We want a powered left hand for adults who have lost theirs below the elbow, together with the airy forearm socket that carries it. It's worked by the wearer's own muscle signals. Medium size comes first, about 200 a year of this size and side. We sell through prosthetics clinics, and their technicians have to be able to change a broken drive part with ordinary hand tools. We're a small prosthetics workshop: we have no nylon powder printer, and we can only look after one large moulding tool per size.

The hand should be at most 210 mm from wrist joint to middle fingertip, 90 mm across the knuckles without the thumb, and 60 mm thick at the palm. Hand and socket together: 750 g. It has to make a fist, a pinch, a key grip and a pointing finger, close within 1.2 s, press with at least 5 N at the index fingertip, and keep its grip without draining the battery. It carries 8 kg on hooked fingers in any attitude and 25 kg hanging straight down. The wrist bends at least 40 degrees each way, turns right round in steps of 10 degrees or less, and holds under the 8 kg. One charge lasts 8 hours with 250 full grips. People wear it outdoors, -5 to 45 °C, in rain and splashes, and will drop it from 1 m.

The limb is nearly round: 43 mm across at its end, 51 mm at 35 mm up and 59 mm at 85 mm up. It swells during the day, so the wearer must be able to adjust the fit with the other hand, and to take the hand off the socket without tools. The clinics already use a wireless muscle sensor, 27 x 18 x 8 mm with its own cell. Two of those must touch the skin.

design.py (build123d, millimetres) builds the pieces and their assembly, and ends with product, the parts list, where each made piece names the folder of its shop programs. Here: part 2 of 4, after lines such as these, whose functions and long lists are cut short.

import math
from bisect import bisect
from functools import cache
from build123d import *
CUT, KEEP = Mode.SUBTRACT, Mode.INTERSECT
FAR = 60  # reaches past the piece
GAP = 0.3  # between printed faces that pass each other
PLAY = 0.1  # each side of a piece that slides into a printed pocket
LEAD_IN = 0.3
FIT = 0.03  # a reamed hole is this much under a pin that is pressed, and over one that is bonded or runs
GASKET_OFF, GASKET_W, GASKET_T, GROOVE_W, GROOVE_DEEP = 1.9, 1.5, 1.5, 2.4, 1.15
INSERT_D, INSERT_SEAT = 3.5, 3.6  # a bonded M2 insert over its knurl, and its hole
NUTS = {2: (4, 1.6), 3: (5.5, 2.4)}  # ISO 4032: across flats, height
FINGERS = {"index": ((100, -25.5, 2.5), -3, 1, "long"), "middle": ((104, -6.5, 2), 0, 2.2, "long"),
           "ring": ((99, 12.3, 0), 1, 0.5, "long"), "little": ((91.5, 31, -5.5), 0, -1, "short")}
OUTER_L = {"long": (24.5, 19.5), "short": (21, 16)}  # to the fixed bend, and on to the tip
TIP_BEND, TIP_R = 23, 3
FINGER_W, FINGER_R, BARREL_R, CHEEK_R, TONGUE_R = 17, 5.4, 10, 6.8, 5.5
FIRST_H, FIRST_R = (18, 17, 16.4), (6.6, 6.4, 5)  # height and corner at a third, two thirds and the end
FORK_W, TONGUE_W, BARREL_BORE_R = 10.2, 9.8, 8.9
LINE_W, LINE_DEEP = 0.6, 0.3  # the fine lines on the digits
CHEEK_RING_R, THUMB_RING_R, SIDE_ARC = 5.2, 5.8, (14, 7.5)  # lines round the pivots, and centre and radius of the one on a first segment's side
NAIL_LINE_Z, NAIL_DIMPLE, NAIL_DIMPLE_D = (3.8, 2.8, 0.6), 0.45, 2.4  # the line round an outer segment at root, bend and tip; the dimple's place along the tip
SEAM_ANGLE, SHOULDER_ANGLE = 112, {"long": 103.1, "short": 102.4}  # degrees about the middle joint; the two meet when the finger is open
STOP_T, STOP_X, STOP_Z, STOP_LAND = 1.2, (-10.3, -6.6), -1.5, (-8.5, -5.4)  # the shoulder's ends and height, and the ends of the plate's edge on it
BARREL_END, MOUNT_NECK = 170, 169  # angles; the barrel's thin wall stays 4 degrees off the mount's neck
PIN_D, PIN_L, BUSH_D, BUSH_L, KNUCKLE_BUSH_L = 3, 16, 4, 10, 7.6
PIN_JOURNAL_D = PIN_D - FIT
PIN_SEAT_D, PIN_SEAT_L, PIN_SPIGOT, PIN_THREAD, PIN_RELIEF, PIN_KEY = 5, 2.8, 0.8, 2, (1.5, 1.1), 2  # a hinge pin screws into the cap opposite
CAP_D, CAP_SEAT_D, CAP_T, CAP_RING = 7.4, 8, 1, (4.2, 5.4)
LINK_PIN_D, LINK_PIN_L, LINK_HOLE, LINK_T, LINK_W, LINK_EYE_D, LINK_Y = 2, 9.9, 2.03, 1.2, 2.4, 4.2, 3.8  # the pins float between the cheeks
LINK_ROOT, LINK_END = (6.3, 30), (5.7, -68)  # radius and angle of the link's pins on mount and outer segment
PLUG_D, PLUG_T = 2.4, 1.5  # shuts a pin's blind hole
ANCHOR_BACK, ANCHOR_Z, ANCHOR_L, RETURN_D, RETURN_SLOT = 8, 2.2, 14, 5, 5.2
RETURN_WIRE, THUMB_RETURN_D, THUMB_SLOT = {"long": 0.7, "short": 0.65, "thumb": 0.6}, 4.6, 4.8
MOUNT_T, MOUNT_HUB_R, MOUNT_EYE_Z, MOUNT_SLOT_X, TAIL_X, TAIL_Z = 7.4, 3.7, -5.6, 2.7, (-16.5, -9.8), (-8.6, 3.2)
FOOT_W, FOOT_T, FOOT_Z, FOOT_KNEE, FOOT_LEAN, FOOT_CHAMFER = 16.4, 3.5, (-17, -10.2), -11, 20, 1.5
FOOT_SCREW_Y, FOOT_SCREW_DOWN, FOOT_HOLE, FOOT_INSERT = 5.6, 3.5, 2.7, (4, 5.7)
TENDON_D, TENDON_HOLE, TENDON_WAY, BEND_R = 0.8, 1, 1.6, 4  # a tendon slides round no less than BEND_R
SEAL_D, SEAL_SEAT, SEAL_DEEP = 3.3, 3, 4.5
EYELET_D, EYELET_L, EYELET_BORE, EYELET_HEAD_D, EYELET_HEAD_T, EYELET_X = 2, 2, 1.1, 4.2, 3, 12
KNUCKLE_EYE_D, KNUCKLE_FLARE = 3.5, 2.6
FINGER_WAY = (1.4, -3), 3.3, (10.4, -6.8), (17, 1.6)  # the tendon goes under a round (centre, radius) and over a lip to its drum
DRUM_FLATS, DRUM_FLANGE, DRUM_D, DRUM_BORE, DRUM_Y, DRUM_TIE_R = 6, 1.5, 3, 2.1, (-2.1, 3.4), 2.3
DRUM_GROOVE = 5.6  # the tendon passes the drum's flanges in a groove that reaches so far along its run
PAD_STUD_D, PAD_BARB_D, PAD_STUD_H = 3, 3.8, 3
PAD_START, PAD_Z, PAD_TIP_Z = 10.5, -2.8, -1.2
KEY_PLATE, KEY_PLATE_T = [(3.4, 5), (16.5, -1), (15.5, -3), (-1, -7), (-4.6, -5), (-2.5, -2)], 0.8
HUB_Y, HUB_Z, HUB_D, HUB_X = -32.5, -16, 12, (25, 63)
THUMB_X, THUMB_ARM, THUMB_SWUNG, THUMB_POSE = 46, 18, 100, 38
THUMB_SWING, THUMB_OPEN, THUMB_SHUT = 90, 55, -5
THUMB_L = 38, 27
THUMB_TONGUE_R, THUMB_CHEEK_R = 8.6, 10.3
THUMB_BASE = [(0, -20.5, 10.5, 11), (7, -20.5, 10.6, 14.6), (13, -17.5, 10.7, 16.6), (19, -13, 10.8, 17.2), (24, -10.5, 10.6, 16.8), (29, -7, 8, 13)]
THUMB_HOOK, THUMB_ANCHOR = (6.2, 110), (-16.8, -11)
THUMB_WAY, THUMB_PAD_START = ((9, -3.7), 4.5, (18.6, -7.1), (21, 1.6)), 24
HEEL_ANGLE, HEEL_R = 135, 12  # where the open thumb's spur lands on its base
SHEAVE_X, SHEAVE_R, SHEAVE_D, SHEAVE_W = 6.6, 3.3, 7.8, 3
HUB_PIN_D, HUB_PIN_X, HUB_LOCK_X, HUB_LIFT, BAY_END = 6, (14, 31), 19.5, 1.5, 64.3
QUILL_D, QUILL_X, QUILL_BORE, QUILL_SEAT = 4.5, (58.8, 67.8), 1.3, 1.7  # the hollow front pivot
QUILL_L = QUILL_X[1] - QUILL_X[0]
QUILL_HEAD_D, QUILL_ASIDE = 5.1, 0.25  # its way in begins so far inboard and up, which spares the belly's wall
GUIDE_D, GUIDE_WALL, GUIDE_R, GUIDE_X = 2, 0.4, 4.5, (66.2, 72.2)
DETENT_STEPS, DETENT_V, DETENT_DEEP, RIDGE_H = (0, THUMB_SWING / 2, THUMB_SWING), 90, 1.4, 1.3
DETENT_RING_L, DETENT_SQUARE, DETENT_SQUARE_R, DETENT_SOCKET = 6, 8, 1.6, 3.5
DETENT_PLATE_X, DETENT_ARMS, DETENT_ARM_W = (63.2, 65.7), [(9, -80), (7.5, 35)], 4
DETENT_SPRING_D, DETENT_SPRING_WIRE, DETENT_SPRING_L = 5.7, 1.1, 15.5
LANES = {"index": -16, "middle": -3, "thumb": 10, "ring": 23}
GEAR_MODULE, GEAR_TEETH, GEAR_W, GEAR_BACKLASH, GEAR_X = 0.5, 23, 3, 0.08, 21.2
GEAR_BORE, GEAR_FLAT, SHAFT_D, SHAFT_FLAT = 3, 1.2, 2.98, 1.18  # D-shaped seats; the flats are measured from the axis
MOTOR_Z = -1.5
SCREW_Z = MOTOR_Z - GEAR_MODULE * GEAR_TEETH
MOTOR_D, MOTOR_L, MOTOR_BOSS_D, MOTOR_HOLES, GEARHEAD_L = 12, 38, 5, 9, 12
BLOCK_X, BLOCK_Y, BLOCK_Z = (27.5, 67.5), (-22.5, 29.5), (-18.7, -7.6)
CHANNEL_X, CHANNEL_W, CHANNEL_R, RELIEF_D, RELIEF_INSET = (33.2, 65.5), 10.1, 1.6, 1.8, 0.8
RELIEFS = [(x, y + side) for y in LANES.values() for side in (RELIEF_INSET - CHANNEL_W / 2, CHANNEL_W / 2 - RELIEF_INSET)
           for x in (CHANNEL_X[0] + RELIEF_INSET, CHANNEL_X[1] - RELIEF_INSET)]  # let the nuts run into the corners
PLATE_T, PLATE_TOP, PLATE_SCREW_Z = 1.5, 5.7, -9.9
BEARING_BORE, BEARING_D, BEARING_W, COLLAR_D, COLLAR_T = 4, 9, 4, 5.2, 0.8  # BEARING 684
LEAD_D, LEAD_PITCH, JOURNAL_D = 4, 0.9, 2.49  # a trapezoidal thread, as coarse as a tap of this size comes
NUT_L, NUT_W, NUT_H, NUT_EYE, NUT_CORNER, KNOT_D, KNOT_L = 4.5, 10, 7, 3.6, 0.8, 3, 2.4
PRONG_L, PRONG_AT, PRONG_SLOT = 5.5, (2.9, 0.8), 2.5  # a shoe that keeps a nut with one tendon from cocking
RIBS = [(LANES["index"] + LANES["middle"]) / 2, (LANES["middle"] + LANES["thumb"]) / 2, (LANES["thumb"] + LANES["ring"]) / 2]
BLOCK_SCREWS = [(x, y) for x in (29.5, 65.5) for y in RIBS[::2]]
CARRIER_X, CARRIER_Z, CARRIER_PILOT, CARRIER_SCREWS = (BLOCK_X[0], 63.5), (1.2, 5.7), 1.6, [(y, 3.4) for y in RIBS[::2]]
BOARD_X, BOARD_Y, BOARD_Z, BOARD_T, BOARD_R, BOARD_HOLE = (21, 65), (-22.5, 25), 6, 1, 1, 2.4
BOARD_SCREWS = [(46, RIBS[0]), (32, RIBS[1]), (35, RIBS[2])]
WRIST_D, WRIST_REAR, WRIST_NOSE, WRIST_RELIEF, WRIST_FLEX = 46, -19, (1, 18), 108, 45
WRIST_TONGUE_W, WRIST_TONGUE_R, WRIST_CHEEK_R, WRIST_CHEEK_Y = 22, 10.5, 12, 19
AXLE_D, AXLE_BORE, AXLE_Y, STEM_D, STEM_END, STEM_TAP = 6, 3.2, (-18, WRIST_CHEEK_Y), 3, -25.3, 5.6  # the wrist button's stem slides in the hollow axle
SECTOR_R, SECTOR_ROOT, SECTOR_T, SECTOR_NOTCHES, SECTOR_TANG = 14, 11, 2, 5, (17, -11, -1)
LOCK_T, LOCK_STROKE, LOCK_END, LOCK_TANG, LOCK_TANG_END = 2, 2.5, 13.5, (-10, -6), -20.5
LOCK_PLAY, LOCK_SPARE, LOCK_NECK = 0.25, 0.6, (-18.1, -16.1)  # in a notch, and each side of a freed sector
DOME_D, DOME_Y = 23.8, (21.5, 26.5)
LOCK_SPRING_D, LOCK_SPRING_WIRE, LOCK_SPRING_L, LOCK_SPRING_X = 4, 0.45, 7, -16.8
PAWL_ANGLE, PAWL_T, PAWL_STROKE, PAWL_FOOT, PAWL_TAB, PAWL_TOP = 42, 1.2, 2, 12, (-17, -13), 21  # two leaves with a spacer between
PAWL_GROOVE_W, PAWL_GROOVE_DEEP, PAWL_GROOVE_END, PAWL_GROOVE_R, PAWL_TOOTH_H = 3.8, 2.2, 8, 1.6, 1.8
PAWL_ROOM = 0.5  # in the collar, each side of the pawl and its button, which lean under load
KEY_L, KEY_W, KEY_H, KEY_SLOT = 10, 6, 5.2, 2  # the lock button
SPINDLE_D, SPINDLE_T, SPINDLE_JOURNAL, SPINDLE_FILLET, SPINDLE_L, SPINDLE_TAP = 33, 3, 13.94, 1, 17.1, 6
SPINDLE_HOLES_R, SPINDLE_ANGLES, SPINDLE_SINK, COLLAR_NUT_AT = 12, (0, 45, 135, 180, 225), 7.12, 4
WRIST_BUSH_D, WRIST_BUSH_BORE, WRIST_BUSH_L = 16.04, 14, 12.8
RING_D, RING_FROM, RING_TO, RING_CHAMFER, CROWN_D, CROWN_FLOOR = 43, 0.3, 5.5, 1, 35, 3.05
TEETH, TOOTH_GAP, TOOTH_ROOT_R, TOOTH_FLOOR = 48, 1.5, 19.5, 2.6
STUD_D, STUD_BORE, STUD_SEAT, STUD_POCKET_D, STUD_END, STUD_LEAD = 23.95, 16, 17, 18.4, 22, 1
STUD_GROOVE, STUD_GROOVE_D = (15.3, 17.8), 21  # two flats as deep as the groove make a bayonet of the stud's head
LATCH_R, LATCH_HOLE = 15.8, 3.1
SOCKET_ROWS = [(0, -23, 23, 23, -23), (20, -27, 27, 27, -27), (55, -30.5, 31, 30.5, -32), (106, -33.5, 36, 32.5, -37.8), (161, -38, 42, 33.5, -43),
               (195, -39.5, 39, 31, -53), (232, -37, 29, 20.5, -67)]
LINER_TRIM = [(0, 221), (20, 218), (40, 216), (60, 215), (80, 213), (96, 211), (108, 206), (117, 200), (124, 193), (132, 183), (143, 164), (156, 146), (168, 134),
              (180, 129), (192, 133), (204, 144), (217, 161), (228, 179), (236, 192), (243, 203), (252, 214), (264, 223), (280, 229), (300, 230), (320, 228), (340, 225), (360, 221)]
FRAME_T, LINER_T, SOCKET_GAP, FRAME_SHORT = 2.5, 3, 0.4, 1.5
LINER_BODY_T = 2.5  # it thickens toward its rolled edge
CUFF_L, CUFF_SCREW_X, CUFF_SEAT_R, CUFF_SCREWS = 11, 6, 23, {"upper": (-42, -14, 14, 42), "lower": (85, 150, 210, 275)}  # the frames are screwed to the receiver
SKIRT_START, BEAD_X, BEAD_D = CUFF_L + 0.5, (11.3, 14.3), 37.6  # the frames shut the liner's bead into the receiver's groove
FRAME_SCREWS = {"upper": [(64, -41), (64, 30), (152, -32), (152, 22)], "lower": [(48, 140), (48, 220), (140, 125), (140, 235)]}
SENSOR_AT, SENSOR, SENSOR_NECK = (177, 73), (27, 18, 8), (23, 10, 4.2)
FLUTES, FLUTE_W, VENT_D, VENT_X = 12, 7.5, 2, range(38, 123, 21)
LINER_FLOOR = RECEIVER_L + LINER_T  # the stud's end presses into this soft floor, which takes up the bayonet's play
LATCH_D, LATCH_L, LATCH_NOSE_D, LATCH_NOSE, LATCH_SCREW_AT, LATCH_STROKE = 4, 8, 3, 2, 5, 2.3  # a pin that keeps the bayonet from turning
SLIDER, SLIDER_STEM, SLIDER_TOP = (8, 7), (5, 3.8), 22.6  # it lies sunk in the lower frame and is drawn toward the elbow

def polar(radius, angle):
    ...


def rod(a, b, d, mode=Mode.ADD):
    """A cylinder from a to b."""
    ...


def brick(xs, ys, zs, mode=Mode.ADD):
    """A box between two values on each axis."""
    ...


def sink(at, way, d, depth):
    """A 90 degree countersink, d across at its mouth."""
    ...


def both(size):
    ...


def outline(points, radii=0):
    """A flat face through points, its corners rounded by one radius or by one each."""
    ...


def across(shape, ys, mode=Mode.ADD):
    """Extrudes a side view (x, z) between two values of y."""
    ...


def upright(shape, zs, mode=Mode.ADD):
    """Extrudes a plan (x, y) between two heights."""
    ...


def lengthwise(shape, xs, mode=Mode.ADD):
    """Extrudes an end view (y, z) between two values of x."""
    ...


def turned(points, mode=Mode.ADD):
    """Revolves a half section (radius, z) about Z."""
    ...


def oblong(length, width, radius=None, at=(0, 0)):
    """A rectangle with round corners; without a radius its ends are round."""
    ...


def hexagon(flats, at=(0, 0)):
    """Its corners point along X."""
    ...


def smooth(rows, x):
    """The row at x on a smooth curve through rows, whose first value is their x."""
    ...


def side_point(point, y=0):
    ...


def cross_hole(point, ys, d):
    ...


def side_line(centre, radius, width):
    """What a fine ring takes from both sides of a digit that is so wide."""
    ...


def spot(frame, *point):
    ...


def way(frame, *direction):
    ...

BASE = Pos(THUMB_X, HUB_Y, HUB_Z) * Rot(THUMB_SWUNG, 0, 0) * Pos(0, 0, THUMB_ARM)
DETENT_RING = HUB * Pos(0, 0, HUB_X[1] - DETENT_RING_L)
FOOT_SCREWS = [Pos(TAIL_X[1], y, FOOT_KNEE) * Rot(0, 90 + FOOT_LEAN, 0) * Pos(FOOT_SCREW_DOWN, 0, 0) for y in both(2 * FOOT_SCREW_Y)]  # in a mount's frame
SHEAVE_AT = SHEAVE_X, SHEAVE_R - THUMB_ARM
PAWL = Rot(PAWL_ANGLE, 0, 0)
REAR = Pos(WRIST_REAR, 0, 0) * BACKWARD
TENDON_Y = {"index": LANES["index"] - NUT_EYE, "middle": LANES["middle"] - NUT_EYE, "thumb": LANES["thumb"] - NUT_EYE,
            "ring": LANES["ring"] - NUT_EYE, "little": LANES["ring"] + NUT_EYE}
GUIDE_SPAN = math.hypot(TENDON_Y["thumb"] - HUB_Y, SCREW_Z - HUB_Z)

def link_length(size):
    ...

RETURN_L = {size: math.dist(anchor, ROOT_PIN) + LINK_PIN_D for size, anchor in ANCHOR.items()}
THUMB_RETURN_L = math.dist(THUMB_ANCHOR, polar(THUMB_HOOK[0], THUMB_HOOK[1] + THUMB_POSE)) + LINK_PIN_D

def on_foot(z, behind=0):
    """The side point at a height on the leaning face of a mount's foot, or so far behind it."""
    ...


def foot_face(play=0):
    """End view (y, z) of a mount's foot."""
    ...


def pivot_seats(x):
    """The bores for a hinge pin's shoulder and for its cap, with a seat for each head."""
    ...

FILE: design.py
@cache
def digit_body(straight, tip, wide, high):
    """An outer segment with its fixed bend and blunt tip; wide and high are its sizes at the pivot."""
    length = straight + tip
    rows = [(-4, 1, 1), (2, 0.99, 1), (0.55 * straight, 0.87, 0.87), (straight, 0.86, 0.82), (straight + tip / 2, 0.85, 0.67), (length, 0.74, 0.53)]
    sections = []
    for k in range(13):
        run = -4 + (length + 4) * k / 12
        w, h = smooth(rows, run)
        lean = TIP_BEND * min(max((run - straight) / 16 + 0.5, 0), 1)
        x, z = polar(max(run - straight, 0), -TIP_BEND)
        sections.append(Pos(min(run, straight) + x, 0, z) * Rot(0, lean, 0) * (Plane.YZ * oblong(wide * w, high * h, high * h * (0.54 - 0.16 * h))))
    with BuildPart() as body:
        loft(sections)
        fillet(body.faces().filter_by(GeomType.PLANE).sort_by(Axis.X)[-1].edges(), TIP_R)
    return body.part


def pad_line(straight, tip, start):
    """Side view of all that lies on the pad's side of its bonded face."""
    end = spot(Pos(straight, 0, 0) * Rot(0, TIP_BEND, 0), tip + 2, 0, PAD_TIP_Z + 0.6)
    return [(start, -FAR), (start, PAD_Z), (straight + 1, PAD_Z), (end.X, end.Z), (end.X, -FAR)]


def pad_studs(straight, tip, start, play=0):
    """Two barbed studs that button a pad into its segment."""
    _, _, knee, end, _ = pad_line(straight, tip, start)
    neck, barb = PAD_STUD_D / 2 + play, PAD_BARB_D / 2 + play
    with BuildPart() as stud:
        turned([(0, -1), (neck, -1), (neck, PAD_STUD_H - 1.4), (barb, PAD_STUD_H - 1.2), (neck - 0.3, PAD_STUD_H + play), (0, PAD_STUD_H + play)])
    return [Pos(x, 0, PAD_Z + max(x - knee[0], 0) * (end[1] - PAD_Z) / (end[0] - knee[0])) * stud.part for x in (max(start + 4, 23.5), straight + 0.58 * tip)]


def tendon_end(guide, radius, lip, drum):
    """Cuts the slot through which a tendon reaches its drum, and the drum's six-sided pocket with the tendon's groove and the seat of its insert."""
    run = Vector(drum) - guide
    slope = math.degrees(math.atan2(run.Y, run.X) + math.asin((radius + DRUM_D / 2 + TENDON_D) / run.length))
    with BuildPart(mode=Mode.PRIVATE) as slot:
        across(outline([(-1, -15), (-1, guide[1] - radius + 0.5), guide, Vector(guide) + polar(radius - PLAY, slope - 90), Vector(drum) + polar(DRUM_D / 2 + TENDON_HOLE, slope + 90),
                        Vector(drum) + polar(DRUM_D / 2 - TENDON_HOLE, slope + 90), Vector(lip) + polar(BEND_R - PLAY, slope + 90), lip, (lip[0], -15)]), both(TENDON_WAY))
        cross_hole(guide, both(FAR), 2 * radius)
        cross_hole(lip, both(FAR), 2 * BEND_R)
    add(slot.part, mode=CUT)
    across(hexagon(DRUM_FLATS + PLAY, drum), (DRUM_Y[0], FAR), CUT)
    across(Pos(drum) * Rot(0, 0, slope) * oblong(DRUM_GROOVE, TENDON_WAY, at=(-DRUM_GROOVE / 2, DRUM_D / 2 + PLAY)), (0, FAR), CUT)
    cross_hole(drum, (DRUM_Y[0] - 3.2, 0), INSERT_SEAT)


def nail_marks(straight, tip, wide, high, start):
    """The fine line that runs along an outer segment's sides and round its tip, and the dimple in its nail."""
    bent = Pos(straight, 0, 0) * Rot(0, TIP_BEND, 0)
    end = spot(bent, tip + 1, 0, NAIL_LINE_Z[2])
    line = [(start, NAIL_LINE_Z[0]), (straight + 1, NAIL_LINE_Z[1]), (end.X, end.Z)]
    body = digit_body(straight, tip, wide, high)
    with BuildPart() as groove:
        across(outline(line + [(x, z + LINE_W) for x, z in reversed(line)], (0, 20, 0, 0, 20, 0)), both(FAR))
        add(digit_body(straight, tip - LINE_DEEP, wide - 2.4 * LINE_DEEP, high - 2.4 * LINE_DEEP), mode=CUT)
    axis = Axis(spot(bent, NAIL_DIMPLE * tip, 0, 0), way(bent, 0, 0, 1))
    nail = max((point for point, _ in body.find_intersection_points(axis)), key=lambda point: point.Z)
    return [groove.part, Solid.make_cylinder(NAIL_DIMPLE_D / 2, 2, Plane(nail, z_dir=axis.direction).offset(-LINE_DEEP))]


def outer_segment(size):
    straight, tip = OUTER_L[size]
    pin = polar(*LINK_END)
    with BuildPart() as segment:
        add(digit_body(*PADS[size][:4]))
        add(nail_marks(*PADS[size]), mode=CUT)
        across(outline(pad_line(straight, tip, PAD_START)), both(FAR), CUT)
        add(pad_studs(straight, tip, PAD_START, PLAY / 2), mode=CUT)
        # the tongue, and room for the first segment's cheeks
        across(outline([(0, 0), polar(15, SHOULDER_ANGLE[size]), (-15, 15), (-15, -15), (CHEEK_R + 0.5, -15), (CHEEK_R + 0.5, 0)]), both(FAR), CUT)
        for out in (-1, 1):
            cross_hole((0, 0), (out * TONGUE_W / 2, out * FAR), 2 * (CHEEK_R + 0.2))
        rod((0, -TONGUE_W / 2, 0), (0, TONGUE_W / 2, 0), 2 * TONGUE_R)
        across(outline([(0, 0), (pin[0], pin[1] - 1), (8, -6.5), (8, 0)]), both(MOUNT_T))
        rod(side_point(pin, -MOUNT_T / 2), side_point(pin, MOUNT_T / 2), LINK_PIN_D + 3)
        for out in (-1, 1):  # the links pass here
            across(outline([(-9, 2.2), (0, -3), (5, -3), (5, -9), (-9, -9)]), (out * MOUNT_T / 2, out * FAR), CUT)
        cross_hole((0, 0), both(FAR), BUSH_D + FIT)
        cross_hole(pin, both(FAR), LINK_HOLE)
        tendon_end(*FINGER_WAY)
    return segment.part


def make_outer_segment():
    return outer_segment("long")


def make_little_outer_segment():
    return outer_segment("short")


PADS = {"long": (*OUTER_L["long"], FINGER_W - 0.4, FIRST_H[2], PAD_START), "short": (*OUTER_L["short"], FINGER_W - 0.4, FIRST_H[2], PAD_START),
        "thumb": (*THUMB_L, 19, 2 * THUMB_TONGUE_R + 0.6, THUMB_PAD_START)}


def grip_pad(straight, tip, wide, high, start):
    with BuildPart() as pad:
        add(digit_body(straight, tip, wide, high))
        across(outline(pad_line(straight, tip, start)), both(FAR), KEEP)
        add(pad_studs(straight, tip, start))
    return pad.part


def make_finger_pad():
    return grip_pad(*PADS["long"])


def make_little_finger_pad():
    return grip_pad(*PADS["short"])


def make_thumb_pad():
    return grip_pad(*PADS["thumb"])


def mount_profile():
    """Tail and foot, the neck, the hub, and the nose that carries the links."""
    back, nose, front = polar(BARREL_R + 0.6, MOUNT_NECK), polar(*LINK_ROOT), LINK_ROOT[1] + 20
    points = [(TAIL_X[0], TAIL_Z[0]), on_foot(TAIL_Z[0], FOOT_T), on_foot(FOOT_Z[0], FOOT_T), on_foot(FOOT_Z[0]), on_foot(FOOT_KNEE), (TAIL_X[1], -3.8), (2.5, -3.8),
              (nose[0] + 2, nose[1] - 1), polar((nose[0] + 2) / polar(1, front)[0], front), (0, 0), back, (back[0] - 2, TAIL_Z[1]), (TAIL_X[0], TAIL_Z[1])]
    with BuildSketch(mode=Mode.PRIVATE) as profile:
        add(outline(points, (0.8, 1.6, 0.5, 0.5, 0, 1.6, 3, 2, 2, 0, 1.6, 1.6, 0.8)))
        Circle(MOUNT_HUB_R)
        fillet([v for v in profile.vertices() if abs(Vector(v).length - MOUNT_HUB_R) < 0.01], 1.6)
    return profile.face()


def mount_tail():
    """Side view of what is as wide as the finger's fork: the tail, and the shoulder for the stop plate."""
    rear, top, low = TAIL_X[0] - 2, TAIL_Z[1] + 2, FOOT_Z[1]
    return outline([(rear, low), (STOP_X[1], low), (STOP_X[1], STOP_Z), (STOP_X[0], STOP_Z), (STOP_X[0], top), (rear, top)], (0, 0, 0, 1.6, 0, 0))


def make_knuckle_mount():
    with BuildPart() as mount:
        brick(both(FAR), both(MOUNT_T), (FOOT_Z[1], FAR))
        across(mount_tail(), both(TONGUE_W))
        lengthwise(foot_face(), (-FAR, STOP_X[1]))
        across(mount_profile(), both(FAR), KEEP)
        brick((MOUNT_SLOT_X, FAR), both(RETURN_SLOT), both(FAR), CUT)
        cross_hole((0, 0), both(FAR), BUSH_D)
        cross_hole(polar(*LINK_ROOT), both(FAR), LINK_HOLE)
        rod((TAIL_X[0], 0, MOUNT_EYE_Z), (TAIL_X[1] + 2, 0, MOUNT_EYE_Z), KNUCKLE_EYE_D, CUT)
        for place in FOOT_SCREWS:
            rod(spot(place, 0, 0, 1), spot(place, 0, 0, -FOOT_T - 1), FOOT_HOLE, CUT)
    return mount.part


def cross_link(size):
    length = link_length(size)
    with BuildPart() as link:
        with BuildSketch():
            Rectangle(length, LINK_W, align=(Align.MIN, Align.CENTER))
            with Locations((0, 0), (length, 0)):
                Circle(LINK_EYE_D / 2)
                Circle(LINK_HOLE / 2, mode=CUT)
        extrude(amount=LINK_T)
    return link.part


def make_cross_link():
    return cross_link("long")


def make_little_cross_link():
    return cross_link("short")


def sleeve(outside, bore, length, lead=0):
    """A plain tube on z = 0, with a lead-in at its top."""
    with BuildPart() as tube:
        with BuildSketch():
            Circle(outside / 2)
            Circle(bore / 2, mode=CUT)
        extrude(amount=length)
        if lead:
            chamfer(tube.faces().sort_by(Axis.Z)[-1].outer_wire().edges(), lead)
    return tube.part


def make_pivot_bush():
    return sleeve(BUSH_D, PIN_D, BUSH_L, LEAD_IN / 2)


def make_knuckle_bush():
    """Reamed oversize, because its bore closes as it is pressed into the mount."""
    return sleeve(BUSH_D + FIT, PIN_D + FIT, KNUCKLE_BUSH_L, LEAD_IN / 2)


def make_tendon_drum():
    """The tendon is tied through the top flange and wound on. With the digit folded and its screw out, the drum is lifted out and turned: each flat takes in 2 mm."""
    length = DRUM_Y[1] - DRUM_Y[0]
    with BuildPart() as drum:
        upright(hexagon(DRUM_FLATS), (0, length))
        turned([(DRUM_D / 2, DRUM_FLANGE), (DRUM_FLATS, DRUM_FLANGE), (DRUM_FLATS, length - DRUM_FLANGE), (DRUM_D / 2, length - DRUM_FLANGE)], CUT)
        Hole(DRUM_BORE / 2)
        rod((DRUM_TIE_R, 0, length / 2), (DRUM_TIE_R, 0, length), TENDON_HOLE, CUT)
    return drum.part


def flare(throat, mouth):
    """Opens an eyelet's bore like a trumpet, from one height toward another."""
    bore, end = EYELET_BORE / 2, throat + math.copysign(BEND_R, mouth - throat)
    with BuildSketch(Plane.XZ, mode=Mode.PRIVATE) as section:
        with BuildLine():
            TangentArc((bore, throat), (bore + BEND_R, end), tangent=(0, mouth - throat))
            Polyline((bore + BEND_R, end), (0, end), (0, throat), (bore, throat))
        make_face()
    revolve(section.sketch, Axis.Z, mode=CUT)


def make_tendon_eyelet():
    """The tendon bends in its flared head; z = 0 is the shoulder."""
    bore, shank, head = EYELET_BORE / 2, (EYELET_D + FIT / 2) / 2, EYELET_HEAD_D / 2
    with BuildPart() as eyelet:
        turned([(bore, -EYELET_L), (shank, -EYELET_L), (shank, 0), (head, 0), (head, EYELET_HEAD_T), (bore, EYELET_HEAD_T)])
        flare(0, EYELET_HEAD_T)
    return eyelet.part


def make_knuckle_eyelet():
    length = TAIL_X[1] - TAIL_X[0]
    with BuildPart() as eyelet:
        add(sleeve(KNUCKLE_EYE_D + FIT, EYELET_BORE, length))
        flare(KNUCKLE_FLARE, 0)
        flare(length - KNUCKLE_FLARE, length)
    return eyelet.part


def make_thumb_sheave():
    with BuildPart() as sheave:
        add(sleeve(SHEAVE_D, LINK_HOLE, SHEAVE_W))
        with BuildSketch(Plane.XZ):
            with Locations((SHEAVE_R - TENDON_D / 2 + 1, SHEAVE_W / 2)):
                SlotOverall(2, TENDON_HOLE)
        revolve(axis=Axis.Z, mode=CUT)
    return sheave.part


JOURNAL_END = PIN_SEAT_L - PIN_SPIGOT - PIN_L


def pivot_head():
    """The ringed head that pin and cap share, with the shoulder that fills the cheek; z = 0 is the head's underside."""
    head, seat, inner, outer = CAP_D / 2, PIN_SEAT_D / 2, CAP_RING[0] / 2, CAP_RING[1] / 2
    with BuildPart() as piece:
        turned([(0, -PIN_SEAT_L), (seat - LEAD_IN, -PIN_SEAT_L), (seat, LEAD_IN - PIN_SEAT_L), (seat, 0), (head, 0), (head, CAP_T - LEAD_IN), (head - LEAD_IN, CAP_T),
                (outer, CAP_T), ((inner + outer) / 2, CAP_T - (outer - inner) / 2), (inner, CAP_T), (0, CAP_T)])
    return piece.part


def make_hinge_pin():
    """A shoulder screw that goes in greased. Its journal bottoms in the cap, so it cannot squeeze the fork; threadlocker is wicked in from outside."""
    journal, thread, relief, end = PIN_JOURNAL_D / 2, PIN_THREAD / 2, PIN_RELIEF[0] / 2, -PIN_L - CAP_T
    with BuildPart() as pin:
        add(pivot_head())
        turned([(0, end), (thread - 0.2, end), (thread, end + 0.2), (thread, JOURNAL_END - PIN_RELIEF[1]), (relief, JOURNAL_END - PIN_RELIEF[1]), (relief, JOURNAL_END),
                (journal - PLAY, JOURNAL_END), (journal, JOURNAL_END + PLAY), (journal, -1), (0, -1)])
        upright(hexagon(PIN_KEY), (CAP_T - PIN_KEY, CAP_T), CUT)
    return pin.part


def make_pivot_cap():
    """The hinge pin's nut; it is bonded into its cheek before the joint is put together."""
    with BuildPart() as cap:
        add(pivot_head())
        Hole(PIN_THREAD / 2)
        rod((0, 0, -PIN_SEAT_L), (0, 0, PIN_SPIGOT - PIN_SEAT_L), PIN_D, CUT)
    return cap.part


def make_link_pin():
    with BuildPart() as pin:
        rod((0, 0, 0), (0, 0, LINK_PIN_L), LINK_PIN_D)
        chamfer(pin.faces().sort_by(Axis.Z)[-1].edges(), LEAD_IN / 2)
    return pin.part


def make_pin_plug():
    with BuildPart() as stopper:
        rod((0, 0, 0), (0, 0, PLUG_T), PLUG_D)
    return stopper.part


def make_key_plate():
    """The wear face beside the index knuckle."""
    with BuildPart() as plate:
        upright(outline(KEY_PLATE, (0.6, 0.8, 0.8, 2, 0.8, 0)), (0, KEY_PLATE_T))
        rod((0, 0, 0), (0, 0, KEY_PLATE_T), CAP_SEAT_D, CUT)
    return plate.part


def coil(outside, wire, length):
    return sleeve(outside, outside - 2 * wire, length)


def make_return_spring():
    return coil(RETURN_D, RETURN_WIRE["long"], RETURN_L["long"])


def make_little_return_spring():
    return coil(RETURN_D, RETURN_WIRE["short"], RETURN_L["short"])


def make_thumb_spring():
    return coil(THUMB_RETURN_D, RETURN_WIRE["thumb"], THUMB_RETURN_L)


def vee(apex, depth):
    """End view (y, z) of a detent's groove, or with a negative depth of its ridge."""
    half = depth * math.tan(math.radians(DETENT_V / 2))
    return outline([(0, apex), (half, apex + depth), (-half, apex + depth)])


def make_detent_ring():
    with BuildPart() as ring:
        add(sleeve(HUB_D, QUILL_D + PLAY, DETENT_RING_L))
        upright(oblong(DETENT_SQUARE, DETENT_SQUARE, DETENT_SQUARE_R), (0, DETENT_SOCKET), CUT)
        for step in DETENT_STEPS:
            extrude(Rot(0, 0, -step) * (Plane.YZ * vee(DETENT_RING_L - DETENT_DEEP, 2 * DETENT_DEEP)), amount=HUB_D, both=True, mode=CUT)
    return ring.part


def detent_outline(play=0):
    """A disc with two arms that key it into the chassis."""
    with BuildSketch(mode=Mode.PRIVATE) as shape:
        Circle(HUB_D / 2 + play)
        for reach, angle in DETENT_ARMS:
            SlotCenterPoint(polar(reach / 2, angle), polar(reach, angle), DETENT_ARM_W + 2 * play)
        fillet([v for v in shape.vertices() if abs(Vector(v).length - HUB_D / 2 - play) < 0.01 and abs(v.Y) > 0.01], 1.6 - play)
    return shape.face()


def make_detent_plate():
    thick = DETENT_PLATE_X[1] - DETENT_PLATE_X[0]
    with BuildPart() as plate:
        brick(both(FAR), both(FAR), (0, thick))
        lengthwise(vee(DETENT_PLATE_X[1] - HUB_X[1] + DETENT_DEEP, -2 * DETENT_DEEP), both(FAR))
        upright(detent_outline(), (0, thick + RIDGE_H), KEEP)
        Hole((QUILL_D + FIT) / 2)
    return plate.part


def make_hub_pin():
    with BuildPart() as pin:
        rod((0, 0, 0), (0, 0, HUB_PIN_X[1] - HUB_PIN_X[0]), HUB_PIN_D - FIT)
        chamfer(pin.faces().sort_by(Axis.Z)[-1].edges(), LEAD_IN)
        cross_hole((0, HUB_LOCK_X - HUB_PIN_X[0]), both(FAR), LINK_PIN_D - FIT / 2)
    return pin.part


def make_detent_spring():
    return coil(DETENT_SPRING_D, DETENT_SPRING_WIRE, DETENT_SPRING_L)

def make_thumb_base():
    rear, front, hub = HUB_X[0] - THUMB_X, HUB_X[1] - THUMB_X, -THUMB_ARM
    x, z = THUMB_ANCHOR
    heel = Vector(polar(THUMB_CHEEK_R, HEEL_ANGLE))
    with BuildPart() as corner:
        brick((0, FAR), both(FAR), (0, FAR))
        across(outline([(0, 0), polar(FAR, HEEL_ANGLE), (0, FAR)]), both(FAR))
        cross_hole((0, 0), both(FAR), 2 * THUMB_CHEEK_R)
    with BuildPart() as base:
        loft([Plane.XY.offset(hub + out) * oblong(x1 - x0, thick, 4, ((x0 + x1) / 2, 0)) for out, x0, x1, thick in THUMB_BASE])
        add(corner.part, mode=CUT)
        across(outline([heel, heel + polar(30, HEEL_ANGLE + 90), heel + polar(30, HEEL_ANGLE)]), both(FAR), CUT)
        across(outline([(0, 0), polar(HEEL_R, HEEL_ANGLE), (-13.6, 3), (x, z + 5.5), (x, z)], (0, 0, 8, 0, 0)), both(FORK_W + 1))  # buttress of the extension stop
        rod((rear, 0, hub), (front - DETENT_RING_L, 0, hub), HUB_D)
        extrude(BASE.inverse() * DETENT_RING * oblong(DETENT_SQUARE - PLAY, DETENT_SQUARE - PLAY, DETENT_SQUARE_R), amount=DETENT_SOCKET - PLAY, dir=(1, 0, 0))
        # fork, with the return spring's pocket behind it
        cross_hole((0, 0), both(FORK_W), 2 * (THUMB_TONGUE_R + 2 * GAP))
        across(outline([(0, 0), polar(20, HEEL_ANGLE), (20, 20), (20, hub + HUB_D / 2 + 0.2), (6, hub + HUB_D / 2 + 0.2), (0, -8)]), both(FORK_W), CUT)
        across(outline([(x - 2.6, z + 1.2), (x - 1.6, z - 2), (x + 1.3, z - 2.6), (0, 0), (-5, 8)]), both(THUMB_SLOT), CUT)
        pivot_seats(0)
        add(side_line((0, 0), THUMB_RING_R, PIN_L + 0.7), mode=CUT)
        for pin in (THUMB_ANCHOR, SHEAVE_AT):
            cross_hole(pin, (-FAR, LINK_PIN_L / 2), LINK_PIN_D + PLAY)
        # bores for hub pin and spring, quill and tendon, and the sheave's slot
        rod((rear, 0, hub), (HUB_PIN_X[1] + DETENT_SPRING_L - THUMB_X, 0, hub), HUB_PIN_D + FIT, CUT)
        sink((rear, 0, hub), (1, 0, 0), HUB_PIN_D + 0.9, 0.5)
        rod((QUILL_X[0] - THUMB_X - GAP, 0, hub), (front, 0, hub), QUILL_D + GAP, CUT)
        rod((SHEAVE_X, 0, hub), (front, 0, hub), TENDON_WAY, CUT)
        across(oblong(SHEAVE_D + 0.4, 2 * SHEAVE_D + 0.4, at=(SHEAVE_X, SHEAVE_AT[1] + SHEAVE_D / 2)), both(SHEAVE_W + 2 * PLAY), CUT)
        brick((SHEAVE_X, front - DETENT_RING_L), both(SHEAVE_W + 2 * PLAY), (hub + DETENT_SQUARE / 2 + GAP, 0), CUT)
    return base.part


def make_thumb():
    hook = polar(*THUMB_HOOK)
    with BuildPart() as thumb:
        add(digit_body(*PADS["thumb"][:4]))
        across(outline(pad_line(*THUMB_L, THUMB_PAD_START)), both(FAR), CUT)
        brick((-FAR, 0), both(FAR), both(FAR), CUT)
        for out in (-1, 1):  # room for the base's cheeks
            cross_hole((0, 0), (out * TONGUE_W / 2, out * FAR), 2 * (THUMB_CHEEK_R + 0.7))
            across(outline([(0, 0), (THUMB_CHEEK_R + 0.8, 0), (THUMB_CHEEK_R + 2, -12), (0, -12)]), (out * TONGUE_W / 2, out * FAR), CUT)
        rod((0, -TONGUE_W / 2, 0), (0, TONGUE_W / 2, 0), 2 * THUMB_TONGUE_R)
        across(outline([(1, 10), (0.5, 0), (-2.6, 0), (-2.6, -10), (-12, -10), (-12, 10)]), both(THUMB_SLOT), CUT)
        spur = HEEL_ANGLE - THUMB_OPEN
        across(outline([polar(4, spur), polar(HEEL_R, spur), (5, HEEL_R - 0.6), (15, 6), (15, 3)], (0, 0, 8, 0, 0)), both(TONGUE_W))
        rod((0, -THUMB_SLOT / 2, 0), (0, THUMB_SLOT / 2, 0), BUSH_D + 1.6)
        cross_hole((0, 0), both(FAR), BUSH_D + FIT)
        cross_hole(hook, both(FAR), LINK_HOLE)
        add(pad_studs(*THUMB_L, THUMB_PAD_START, PLAY / 2), mode=CUT)
        tendon_end(*THUMB_WAY)
    return thumb.part


def make_thumb_quill():
    """The hollow pivot through which the thumb's tendon runs, with a seal in its nose. The guide tube plugs into its head, which bears on the detent plate."""
    bore, shank, head, shoulder = QUILL_BORE / 2, (QUILL_D - FIT) / 2, QUILL_HEAD_D / 2, DETENT_PLATE_X[1] - QUILL_X[0]
    with BuildPart() as quill:
        turned([(bore, 0), (shank, 0), (shank, shoulder), (head, shoulder), (head, QUILL_L - LEAD_IN), (head - LEAD_IN, QUILL_L), (bore, QUILL_L)])
        rod((0, 0, 0), (0, 0, GASKET_T), SEAL_SEAT, CUT)
        rod((0, 0, QUILL_L - QUILL_SEAT), (0, 0, QUILL_L), GUIDE_D + PLAY, CUT)
    return quill.part


def make_tendon_guide():
    leg = GUIDE_X[1] - GUIDE_X[0]
    with BuildPart() as guide:
        with BuildLine():
            FilletPolyline((0, 0), (leg, 0), (leg, GUIDE_SPAN), (0, GUIDE_SPAN), radius=GUIDE_R)
        with BuildSketch(Plane.YZ):
            Circle(GUIDE_D / 2)
            Circle(GUIDE_D / 2 - GUIDE_WALL, mode=CUT)
        sweep()
    return guide.part


# ---------------------------------------------------------------- Actuator block
BEARING_X = BLOCK_X[0] + COLLAR_T + 0.2
LEAD_START = BEARING_X + BEARING_W
GUIDE_SEAT = BLOCK_X[1] - GUIDE_X[0]
NUT_FLOOR = SCREW_Z - NUT_H / 2 - 0.05
PLATE_TAP, BLOCK_TAP, SHOULDER_BORE, SCREW_BUSH_BORE, SCREW_BUSH_L = 5, 5.8, 6.8, 2.53, BLOCK_X[1] - CHANNEL_X[1]
PRONG_WAYS = [(CHANNEL_X[1] - 2, LANES[lane] + PRONG_AT[0] - 2 * PLAY + PRONG_SLOT / 2) for lane in ("index", "middle")]  # where the slots through the front wall begin
PRONG_FLOOR = SCREW_Z + PRONG_AT[1] - 2 * PLAY


def make_actuator_block():
    with BuildPart() as block:
        brick(BLOCK_X, BLOCK_Y, BLOCK_Z)
        for y in LANES.values():
            upright(oblong(CHANNEL_X[1] - CHANNEL_X[0], CHANNEL_W, CHANNEL_R, (sum(CHANNEL_X) / 2, y)), (NUT_FLOOR, 0), CUT)
            rod((BLOCK_X[0], y, SCREW_Z), (LEAD_START, y, SCREW_Z), BEARING_D, CUT)
            rod((BLOCK_X[0], y, SCREW_Z), (CHANNEL_X[0] + 1, y, SCREW_Z), SHOULDER_BORE, CUT)
            rod((CHANNEL_X[1] - 1, y, SCREW_Z), (BLOCK_X[1], y, SCREW_Z), BUSH_D, CUT)
        for corner in RELIEFS:
            rod((*corner, NUT_FLOOR), (*corner, 0), RELIEF_D, CUT)
        for x, y in PRONG_WAYS:
            rod((x, y, PRONG_FLOOR), (x, y, 0), PRONG_SLOT, CUT)
            brick((x, 2 * FAR), (y - PRONG_SLOT / 2, y + PRONG_SLOT / 2), (PRONG_FLOOR, 0), CUT)
        for name, y in TENDON_Y.items():
            rod((CHANNEL_X[1] - 1.5, y, SCREW_Z), (BLOCK_X[1], y, SCREW_Z), EYELET_D if name in FINGERS else TENDON_WAY, CUT)
        rod((GUIDE_X[0], TENDON_Y["thumb"], SCREW_Z), (BLOCK_X[1], TENDON_Y["thumb"], SCREW_Z), GUIDE_D + PLAY, CUT)
        for y in RIBS:
            rod((BLOCK_X[0], y, PLATE_SCREW_Z), (BLOCK_X[0] + PLATE_TAP, y, PLATE_SCREW_Z), 2, CUT)
        for x, y in BLOCK_SCREWS:
            rod((x, y, BLOCK_Z[0]), (x, y, BLOCK_Z[0] + BLOCK_TAP), 2, CUT)
    return block.part


def make_motor_plate():
    """Carries the motors and shuts the thrust bearings in; drawn as the end view (y, z)."""
    with BuildPart() as plate:
        with BuildSketch():
            add(outline([(BLOCK_Y[0], BLOCK_Z[0] + 0.5), (BLOCK_Y[1], BLOCK_Z[0] + 0.5), (BLOCK_Y[1], PLATE_TOP), (BLOCK_Y[0], PLATE_TOP)], (2, 2, 5, 5)))
            for y in LANES.values():
                with Locations((y, SCREW_Z)):
                    Circle(GEAR_BORE / 2 + 0.25, mode=CUT)
                with Locations((y, MOTOR_Z)):
                    Circle(MOTOR_BOSS_D / 2, mode=CUT)
                    with PolarLocations(MOTOR_HOLES / 2, 2):
                        Circle(0.9, mode=CUT)
            with Locations([(y, PLATE_SCREW_Z) for y in RIBS] + CARRIER_SCREWS):
                Circle(1.15, mode=CUT)
        extrude(amount=PLATE_T)
    return plate.part


def lead_screw_section():
    """Gear seat, thrust collar, bearing seat with the thread, and front journal; z is the hand's x."""
    seat, collar, thread, journal = SHAFT_D / 2, COLLAR_D / 2, LEAD_D / 2, JOURNAL_D / 2
    shoulder, end = CHANNEL_X[1] - 0.2, BLOCK_X[1]
    return [(0, GEAR_X), (seat - LEAD_IN, GEAR_X), (seat, GEAR_X + LEAD_IN), (seat, BEARING_X - COLLAR_T), (collar, BEARING_X - COLLAR_T), (collar, BEARING_X),
            (thread, BEARING_X), (thread, shoulder - 0.5), (thread - 0.5, shoulder), (journal, shoulder), (journal, end - LEAD_IN), (journal - LEAD_IN, end), (0, end)]


def make_lead_screw():
    with BuildPart() as screw:
        turned(lead_screw_section())
        brick(both(FAR), (SHAFT_FLAT, FAR), (0, GEAR_X + GEAR_W), CUT)
    return screw.part


def drive_nut(sides):
    """Each tendon comes through an eye, and its stopper knot lies in an open notch at the back, z = 0."""
    with BuildPart() as nut:
        upright(oblong(NUT_W, NUT_H, NUT_CORNER), (0, NUT_L))
        Hole(LEAD_D / 2)
        for side in sides:
            x = side * (NUT_EYE + GAP)
            rod((side * NUT_EYE, 0, 0), (side * NUT_EYE, 0, NUT_L), TENDON_HOLE, CUT)
            rod((x, 0, 0), (x, 0, KNOT_L), KNOT_D, CUT)
            brick((x, side * NUT_W), both(KNOT_D), (0, KNOT_L), CUT)
    return nut.part


def make_drive_nut():
    with BuildPart() as nut:
        upright(oblong(NUT_W, NUT_H, NUT_CORNER), (NUT_L, NUT_L + PRONG_L))
        brick((PRONG_AT[0], FAR), (PRONG_AT[1], FAR), (0, FAR), KEEP)
        add(drive_nut([-1]))
    return nut.part


def make_twin_nut():
    return drive_nut([-1, 1])


def make_spur_gear():
    pitch = GEAR_MODULE * GEAR_TEETH / 2
    base, root, tip = pitch * math.cos(math.radians(20)), pitch - 1.25 * GEAR_MODULE, pitch + GEAR_MODULE
    involute = lambda r: math.tan(math.acos(base / r)) - math.acos(base / r)
    half = lambda r: math.degrees((math.pi * GEAR_MODULE / 2 - GEAR_BACKLASH) / (2 * pitch) + involute(pitch) - involute(r))
    step = 360 / GEAR_TEETH
    with BuildPart() as gear:
        with BuildSketch():
            with BuildLine():
                for k in range(GEAR_TEETH):
                    for out in (-1, 1):
                        ThreePointArc(*[polar(r, k * step + out * half(r)) for r in (base, pitch, tip)])
                    Line(polar(tip, k * step - half(tip)), polar(tip, k * step + half(tip)))
                    a, b = k * step + half(base), (k + 1) * step - half(base)
                    Polyline(polar(base, a), polar(root, a), polar(root, b), polar(base, b))
            make_face()
            Circle(GEAR_BORE / 2, mode=CUT)
            with Locations((GEAR_FLAT, 0)):
                Rectangle(1, GEAR_BORE, align=(Align.MIN, Align.CENTER))
        extrude(amount=GEAR_W)
    return gear.part


def make_screw_bush():
    return sleeve(BUSH_D + FIT, SCREW_BUSH_BORE, SCREW_BUSH_L, LEAD_IN)


def make_board_carrier():
    """A saddle on the four motors, screwed to their plate; it carries the board."""
    with BuildPart() as carrier:
        brick(CARRIER_X, (LANES["index"] - 3, LANES["ring"] + 1.5), CARRIER_Z)
        brick((CARRIER_X[1] - 2, CARRIER_X[1]), (LANES["index"] - 3, LANES["ring"] + 1.5), (CARRIER_Z[1], BOARD_Z))
        for x, y in BOARD_SCREWS:
            rod((x, y, CARRIER_Z[1]), (x, y, BOARD_Z), 5.4)
            rod((x, y, BOARD_Z - 3), (x, y, BOARD_Z), 3, CUT)
            rod((x, y, BOARD_Z - 3.6), (x, y, BOARD_Z), 2.1, CUT)
        for y, z in CARRIER_SCREWS:
            rod((CARRIER_X[0], y, z), (CARRIER_X[0] + 5.2, y, z), CARRIER_PILOT, CUT)
        for y in LANES.values():
            rod((0, y, MOTOR_Z), (2 * FAR, y, MOTOR_Z), MOTOR_D + PLAY, CUT)
            if y in (LANES["middle"], LANES["thumb"]):
                upright(oblong(22, 5, at=(sum(CARRIER_X) / 2, y)), (0, FAR), CUT)
    return carrier.part


def make_main_board():
    with BuildPart() as board:
        upright(oblong(BOARD_X[1] - BOARD_X[0], BOARD_Y[1] - BOARD_Y[0], BOARD_R, (sum(BOARD_X) / 2, sum(BOARD_Y) / 2)), (0, BOARD_T))
        with Locations(BOARD_SCREWS):
            Hole(BOARD_HOLE / 2)
    return board.part


# ---------------------------------------------------------------- Wrist
SPINDLE_HOLES = [polar(SPINDLE_HOLES_R, angle) for angle in SPINDLE_ANGLES]
KEY_X = sum(PAWL_TAB) / 2


def make_wrist_collar():
    inside = WRIST_TONGUE_W / 2 + SECTOR_T + 0.2
    spring = LOCK_SPRING_D + GAP
    with BuildPart() as relief:
        across(outline([(0, 0), polar(FAR, WRIST_RELIEF), (FAR, FAR), (FAR, -FAR), polar(FAR, -WRIST_RELIEF)]), both(FAR))
        for out in (-1, 1):
            rod((0, out * WRIST_CHEEK_Y, 0), (0, out * FAR, 0), 2 * WRIST_CHEEK_R + 0.4)
    with BuildPart() as pawl_room:
        brick((WRIST_REAR, PAWL_TAB[1] + 2 * PLAY), both(3 * PAWL_T + 2 * PAWL_ROOM), (PAWL_FOOT - PAWL_STROKE, PAWL_TOP + PLAY))
        upright(oblong(2 * spring, spring, at=(LOCK_SPRING_X - spring / 2, 0)), (PAWL_FOOT - LOCK_SPRING_L, PAWL_FOOT))
        upright(oblong(KEY_W + 0.4, KEY_L + 2 * PAWL_ROOM, at=(KEY_X, 0)), (PAWL_TOP - KEY_SLOT - PAWL_STROKE - 0.2, FAR))
    with BuildPart() as collar:
        with BuildSketch():
            with BuildLine():
                Polyline(WRIST_NOSE, (WRIST_NOSE[0], 0), (WRIST_REAR, 0), (WRIST_REAR, WRIST_D / 2 - 0.6), (WRIST_REAR + 0.6, WRIST_D / 2), (WRIST_REAR + 2, WRIST_D / 2))
                TangentArc((WRIST_REAR + 2, WRIST_D / 2), WRIST_NOSE, tangent=(1, 0))
            make_face()
        revolve(axis=Axis.X)
        add(relief.part, mode=CUT)
        rod((0, -WRIST_CHEEK_Y, 0), (0, WRIST_CHEEK_Y, 0), 2 * WRIST_CHEEK_R)
        # between the cheeks
        lengthwise(oblong(2 * inside - 1, 2 * WRIST_NOSE[1] + 1.5, 11), (-WRIST_TONGUE_R - GAP, FAR), CUT)
        brick((-WRIST_TONGUE_R - GAP, FAR), both(2 * inside), both(2 * SECTOR_R + 1.4), CUT)
        for out in (-1, 1):
            cross_hole((0, 0), (out * (WRIST_TONGUE_W / 2 - GAP), out * inside), 2 * (SECTOR_R + GAP))
        sink((0, WRIST_CHEEK_Y, 0), (0, -1, 0), AXLE_D + 0.9, 0.5)
        cross_hole((0, 0), (AXLE_Y[0], FAR), AXLE_D + FIT)
        cross_hole((0, 0), both(FAR), STEM_D + 2 * GAP)
        # flexion lock: slot, spring pocket and the button's way in
        slot = both(LOCK_T + 2 * PLAY)
        brick((WRIST_REAR, -SECTOR_ROOT + 1), (LOCK_TANG_END - PLAY, LOCK_END + LOCK_STROKE), slot, CUT)
        brick((WRIST_REAR, LOCK_TANG[1] + 2 * PLAY), (LOCK_TANG_END - PLAY, -inside), slot, CUT)
        brick((LOCK_TANG[0] - 1.8, LOCK_TANG[1] + 1.8), (-FAR, -15.2), both(6.4), CUT)
        across(oblong(2 * spring, spring, at=(LOCK_SPRING_X - spring / 2, 0)), (LOCK_END, LOCK_END + LOCK_SPRING_L), CUT)
        add(PAWL * pawl_room.part, mode=CUT)
        for hole in SPINDLE_HOLES:
            rod(spot(REAR, *hole, 0), spot(REAR, *hole, -COLLAR_NUT_AT), 3.3, CUT)
            extrude(REAR * Pos(*hole, -COLLAR_NUT_AT) * hexagon(NUTS[3][0] + 2 * PLAY), amount=-WRIST_REAR - COLLAR_NUT_AT - WRIST_TONGUE_R, dir=(1, 0, 0), mode=CUT)
    return collar.part


def make_wrist_sector():
    end, low, high = SECTOR_TANG
    with BuildPart() as sector:
        with BuildSketch():
            Circle(SECTOR_R)
            add(outline([(-FAR, FAR), (-FAR, -FAR), (-3, -SECTOR_R), (9.5, low), (9.5, 5), (-3, SECTOR_R)]), mode=KEEP)
            add(oblong(end, high - low, 0.8, (end / 2, (low + high) / 2)))
            Circle((AXLE_D + PLAY) / 2, mode=CUT)
            with PolarLocations(SECTOR_ROOT + 3, SECTOR_NOTCHES, 180 - WRIST_FLEX, 2 * WRIST_FLEX, endpoint=True):
                Rectangle(6, LOCK_T + LOCK_PLAY, mode=CUT)
        extrude(amount=SECTOR_T)
    return sector.part


def make_lock_plate():
    """Lies in a notch of each sector; pushed along, its two gaps let them turn."""
    back, front = WRIST_REAR + PLAY, -SECTOR_ROOT - 0.2
    with BuildPart() as plate:
        upright(outline([(back, LOCK_END), (back, LOCK_TANG_END), (-13, LOCK_TANG_END), (-13, LOCK_NECK[0]), (LOCK_TANG[0], LOCK_NECK[0]), (LOCK_TANG[0], LOCK_TANG_END),
                         (LOCK_TANG[1], LOCK_TANG_END), (LOCK_TANG[1], LOCK_NECK[1]), (front, LOCK_NECK[1]), (front, LOCK_END)]), (0, LOCK_T))
        for out in (-1, 1):
            y = out * (WRIST_TONGUE_W + SECTOR_T) / 2 - LOCK_STROKE
            brick((-SECTOR_R - 0.4, front), (y - SECTOR_T / 2 - LOCK_SPARE, y + SECTOR_T / 2 + LOCK_SPARE), (0, LOCK_T), CUT)
    return plate.part


def dome(foot):
    """A side cap of the wrist; z runs out along the flexion axis."""
    with BuildPart() as cap:
        with BuildSketch(Plane.XZ):
            with BuildLine():
                Polyline((0, DOME_Y[1]), (0, foot), (DOME_D / 2, foot), (DOME_D / 2, WRIST_D / 2))
                TangentArc((0, DOME_Y[1]), (DOME_D / 2, WRIST_D / 2), tangent=(1, 0))
            make_face()
        revolve(axis=Axis.Z)
    return cap.part


def make_wrist_cap():
    with BuildPart() as cap:
        add(dome(WRIST_CHEEK_Y))
        rod((0, 0, 0), (0, 0, DOME_Y[0] + 1), DOME_D - 6, CUT)
        rod((0, 0, WRIST_CHEEK_Y), (0, 0, DOME_Y[0] + 1), AXLE_D + 2)  # shuts the axle in
        rod((0, 0, 0), (0, 0, WRIST_CHEEK_Y + LOCK_STROKE + 2), 4.6, CUT)
    return cap.part


def make_wrist_button():
    with BuildPart() as button:
        add(dome(DOME_Y[0]))
        brick((LOCK_TANG[0] - 1.1, LOCK_TANG[1] + 1.1), both(5), (PLAY - LOCK_NECK[0], DOME_Y[0] + 0.5))
        brick((LOCK_TANG[0] - PLAY, LOCK_TANG[1] + PLAY), both(LOCK_T + 2 * PLAY), (0, -LOCK_TANG_END), CUT)
        rod((0, 0, 0), (0, 0, -STEM_END), STEM_D + PLAY, CUT)
    return button.part


def make_wrist_axle():
    return sleeve(AXLE_D, AXLE_BORE, AXLE_Y[1] - AXLE_Y[0])


def make_button_stem():
    length = AXLE_Y[1] + PLAY - STEM_END
    with BuildPart() as stem:
        rod((0, 0, 0), (0, 0, length), STEM_D)
        rod((0, 0, length - STEM_TAP), (0, 0, length), 2, CUT)
    return stem.part


def pawl_leaf(toothed):
    """The spacer is notched where a tooth of the crown lies between the two leaves."""
    back, notch, top = WRIST_REAR - PAWL_GROOVE_DEEP + PLAY, WRIST_REAR + PLAY, TOOTH_ROOT_R - TOOTH_GAP / 2
    tooth = [(back, top)] if toothed else [(notch, top), (notch, top - PAWL_TOOTH_H), (back, top - PAWL_TOOTH_H)]
    with BuildPart() as leaf:
        upright(outline([(back, PAWL_FOOT), (PAWL_TAB[1], PAWL_FOOT), (PAWL_TAB[1], PAWL_TOP), (PAWL_TAB[0], PAWL_TOP), (PAWL_TAB[0], top), *tooth]), (0, PAWL_T))
    return leaf.part


def make_pawl():
    return pawl_leaf(True)


def make_pawl_spacer():
    return pawl_leaf(False)


def make_lock_button():
    with BuildPart() as button:
        upright(oblong(KEY_W, KEY_L), (0, KEY_H))
        fillet(button.faces().sort_by(Axis.Z)[-1].edges(), 1)
        brick(both(PAWL_TAB[1] - PAWL_TAB[0] + 2 * PLAY), both(3 * PAWL_T + GAP), (0, KEY_SLOT), CUT)
    return button.part


def pawl_groove():
    """Runs out along X through the flange's rim."""
    return oblong(SPINDLE_D / 2, PAWL_GROOVE_W, PAWL_GROOVE_R, (PAWL_GROOVE_END + SPINDLE_D / 4, 0))


def make_wrist_spindle():
    journal = SPINDLE_JOURNAL / 2
    with BuildPart() as spindle:
        turned([(0, 0), (SPINDLE_D / 2, 0), (SPINDLE_D / 2, SPINDLE_T), (journal, SPINDLE_T), (journal, SPINDLE_L - LEAD_IN), (journal - LEAD_IN, SPINDLE_L), (0, SPINDLE_L)])
        fillet(spindle.edges().filter_by(GeomType.CIRCLE).group_by(Axis.Z)[1].sort_by(SortBy.RADIUS)[0], SPINDLE_FILLET)
        upright(Rot(0, 0, -PAWL_ANGLE) * pawl_groove(), (0, PAWL_GROOVE_DEEP), CUT)
        Hole(SPINDLE_TAP / 2)
        with Locations([(*hole, SPINDLE_T) for hole in SPINDLE_HOLES]):
            CounterSinkHole(1.7, SPINDLE_SINK / 2, counter_sink_angle=90)
    return spindle.part


def make_wrist_bush():
    return sleeve(WRIST_BUSH_D, WRIST_BUSH_BORE, WRIST_BUSH_L, LEAD_IN)


def make_coupling():
    ring, stud, groove, bore = RING_D / 2, STUD_D / 2, STUD_GROOVE_D / 2, STUD_BORE / 2
    with BuildPart() as coupling:
        turned([(bore + 0.5, CROWN_FLOOR), (CROWN_D / 2, CROWN_FLOOR), (CROWN_D / 2, RING_FROM), (ring, RING_FROM), (ring, RING_TO - RING_CHAMFER), (ring - RING_CHAMFER, RING_TO),
                (stud, RING_TO), (stud, STUD_GROOVE[0]), (groove, STUD_GROOVE[0]), (groove, STUD_GROOVE[1]), (stud, STUD_GROOVE[1]), (stud, STUD_END - STUD_LEAD),
                (stud - STUD_LEAD, STUD_END), (STUD_POCKET_D / 2, STUD_END), (STUD_POCKET_D / 2, STUD_SEAT), (bore, STUD_SEAT), (bore, CROWN_FLOOR + 0.5)])
        with BuildSketch():
            with PolarLocations(TOOTH_ROOT_R - 2, TEETH):
                SlotOverall(4, TOOTH_GAP)
        extrude(amount=TOOTH_FLOOR, mode=CUT)
        with PolarLocations(LATCH_R, 2):
            Hole(LATCH_HOLE / 2)
        for out in (-1, 1):
            brick((out * groove, out * FAR), both(FAR), (STUD_GROOVE[1], STUD_END), CUT)
    return coupling.part


# ---------------------------------------------------------------- Socket
LINER_OUT = -FRAME_T - SOCKET_GAP
LINER_IN = LINER_OUT - LINER_T


def on_socket(x, angle, off=0):
    """The point at station x, angle from the top toward +Y, off out from the frames' outside."""
    near, far, top, bottom = smooth(SOCKET_ROWS, x)
    up, side = polar(1, angle)
    return Vector(x, (far + near) / 2 + ((far - near) / 2 + off) * side, (top + bottom) / 2 + ((top - bottom) / 2 + off) * up)


def socket_plane(x, angle, off=0):
    along = on_socket(x + 1, angle, off) - on_socket(x - 1, angle, off)
    around = on_socket(x, angle + 1, off) - on_socket(x, angle - 1, off)
    return Plane(on_socket(x, angle, off), along, along.cross(around))


def from_top(angle):
    return abs((angle + 180) % 360 - 180)


def frame_end(angle):
    return sum(smooth(LINER_TRIM, (angle + d) % 360)[0] for d in (-6, 0, 6)) / 3 - FRAME_SHORT * (1 + 2 * (from_top(angle) / 180) ** 3)


def toward_trim(start, end, share):
    """Stations that start square at the wrist and bend over to the trim line."""
    shortest = min(x for _, x in LINER_TRIM)
    return start + share * (shortest - start) + share ** 2 * (end - shortest)


def plug(plane, shape, depths):
    """A prism along a plane's normal."""
    return Solid.extrude(plane.offset(depths[0]) * shape, plane.z_dir * (depths[1] - depths[0]))


def disc(d):
    return Face(Wire.make_circle(d / 2))


def strip(stations, width, depths):
    """A band that follows the socket through stations (x, angle)."""
    sections = []
    for k, station in enumerate(stations):
        plane = socket_plane(*station)
        ahead = on_socket(*stations[min(k + 1, len(stations) - 1)]) - on_socket(*stations[max(k - 1, 0)])
        side = plane.z_dir.cross(ahead).normalized() * (width / 2)
        sections.append(Wire.make_polygon([plane.origin + side * s + plane.z_dir * depths[d] for s, d in ((-1, 0), (1, 0), (1, 1), (-1, 1))]))
    return Solid.make_loft(sections)


def liner_shell():
    """A cup whose outside rolls over the trim line into its inside."""
    trim = lambda angle: smooth(LINER_TRIM, angle % 360)[0]

    def rolled(angle, turn):
        a, b = (on_socket(trim(angle), angle, off) for off in (LINER_OUT, LINER_IN))
        edge = on_socket(trim(angle + 6), angle + 6) - on_socket(trim(angle - 6), angle - 6)
        out, on = polar(1, turn)
        return (a + b) / 2 + (a - b) * (out / 2) + edge.cross(a - b).normalized() * (on * 0.7 * LINER_T)

    def section(angle):
        walls = [LINER_BODY_T] * 9 + [(LINER_BODY_T + LINER_T) / 2] + [LINER_T] * 3
        outside = [on_socket(toward_trim(SKIRT_START, trim(angle), k / 12), angle, LINER_OUT) for k in range(13)]
        inside = [on_socket(toward_trim(LINER_FLOOR, trim(angle), k / 12), angle, LINER_OUT - wall) for k, wall in enumerate(walls)]
        runs = outside, [rolled(angle, turn) for turn in range(0, 181, 30)], inside[::-1]
        return Wire([Edge.make_spline(run, parameters=list(range(len(run)))) for run in runs])

    halves = [Shell.make_loft([section(angle) for angle in range(start, start + 181, 10)]) for start in (-90, 90)]
    ends = [Face(Wire([edge for half in halves for edge in half.edges() if all(abs((edge @ t).X - x) < 1e-3 for t in (0, 1))])) for x in (SKIRT_START, LINER_FLOOR)]
    return Solid(Shell(Face.sew_faces([*halves[0].faces(), *halves[1].faces(), *ends])[0])).fix()


FLUTE_ANGLES = [(k + 0.5) * 360 / FLUTES for k in range(FLUTES)]
LINER_SCREWS = [place for places in FRAME_SCREWS.values() for place in places]
VENTS = [(x, angle) for x in VENT_X for angle in FLUTE_ANGLES if all((on_socket(x, angle) - on_socket(*screw)).length > 7 for screw in LINER_SCREWS)]
SLIDER_NOTCH = (-1, LATCH_SCREW_AT + SLIDER[0] / 2 + LATCH_STROKE + GAP), both(SLIDER[1] + 4), (-FAR, 0)  # with room for a fingertip
SENSORS = [socket_plane(SENSOR_AT[0], out * SENSOR_AT[1]) for out in (-1, 1)]
RADIAL = {name: [Pos(CUFF_SCREW_X, 0, 0) * Rot(-angle, 0, 0) * Pos(0, 0, CUFF_SEAT_R) for angle in angles] for name, angles in CUFF_SCREWS.items()}
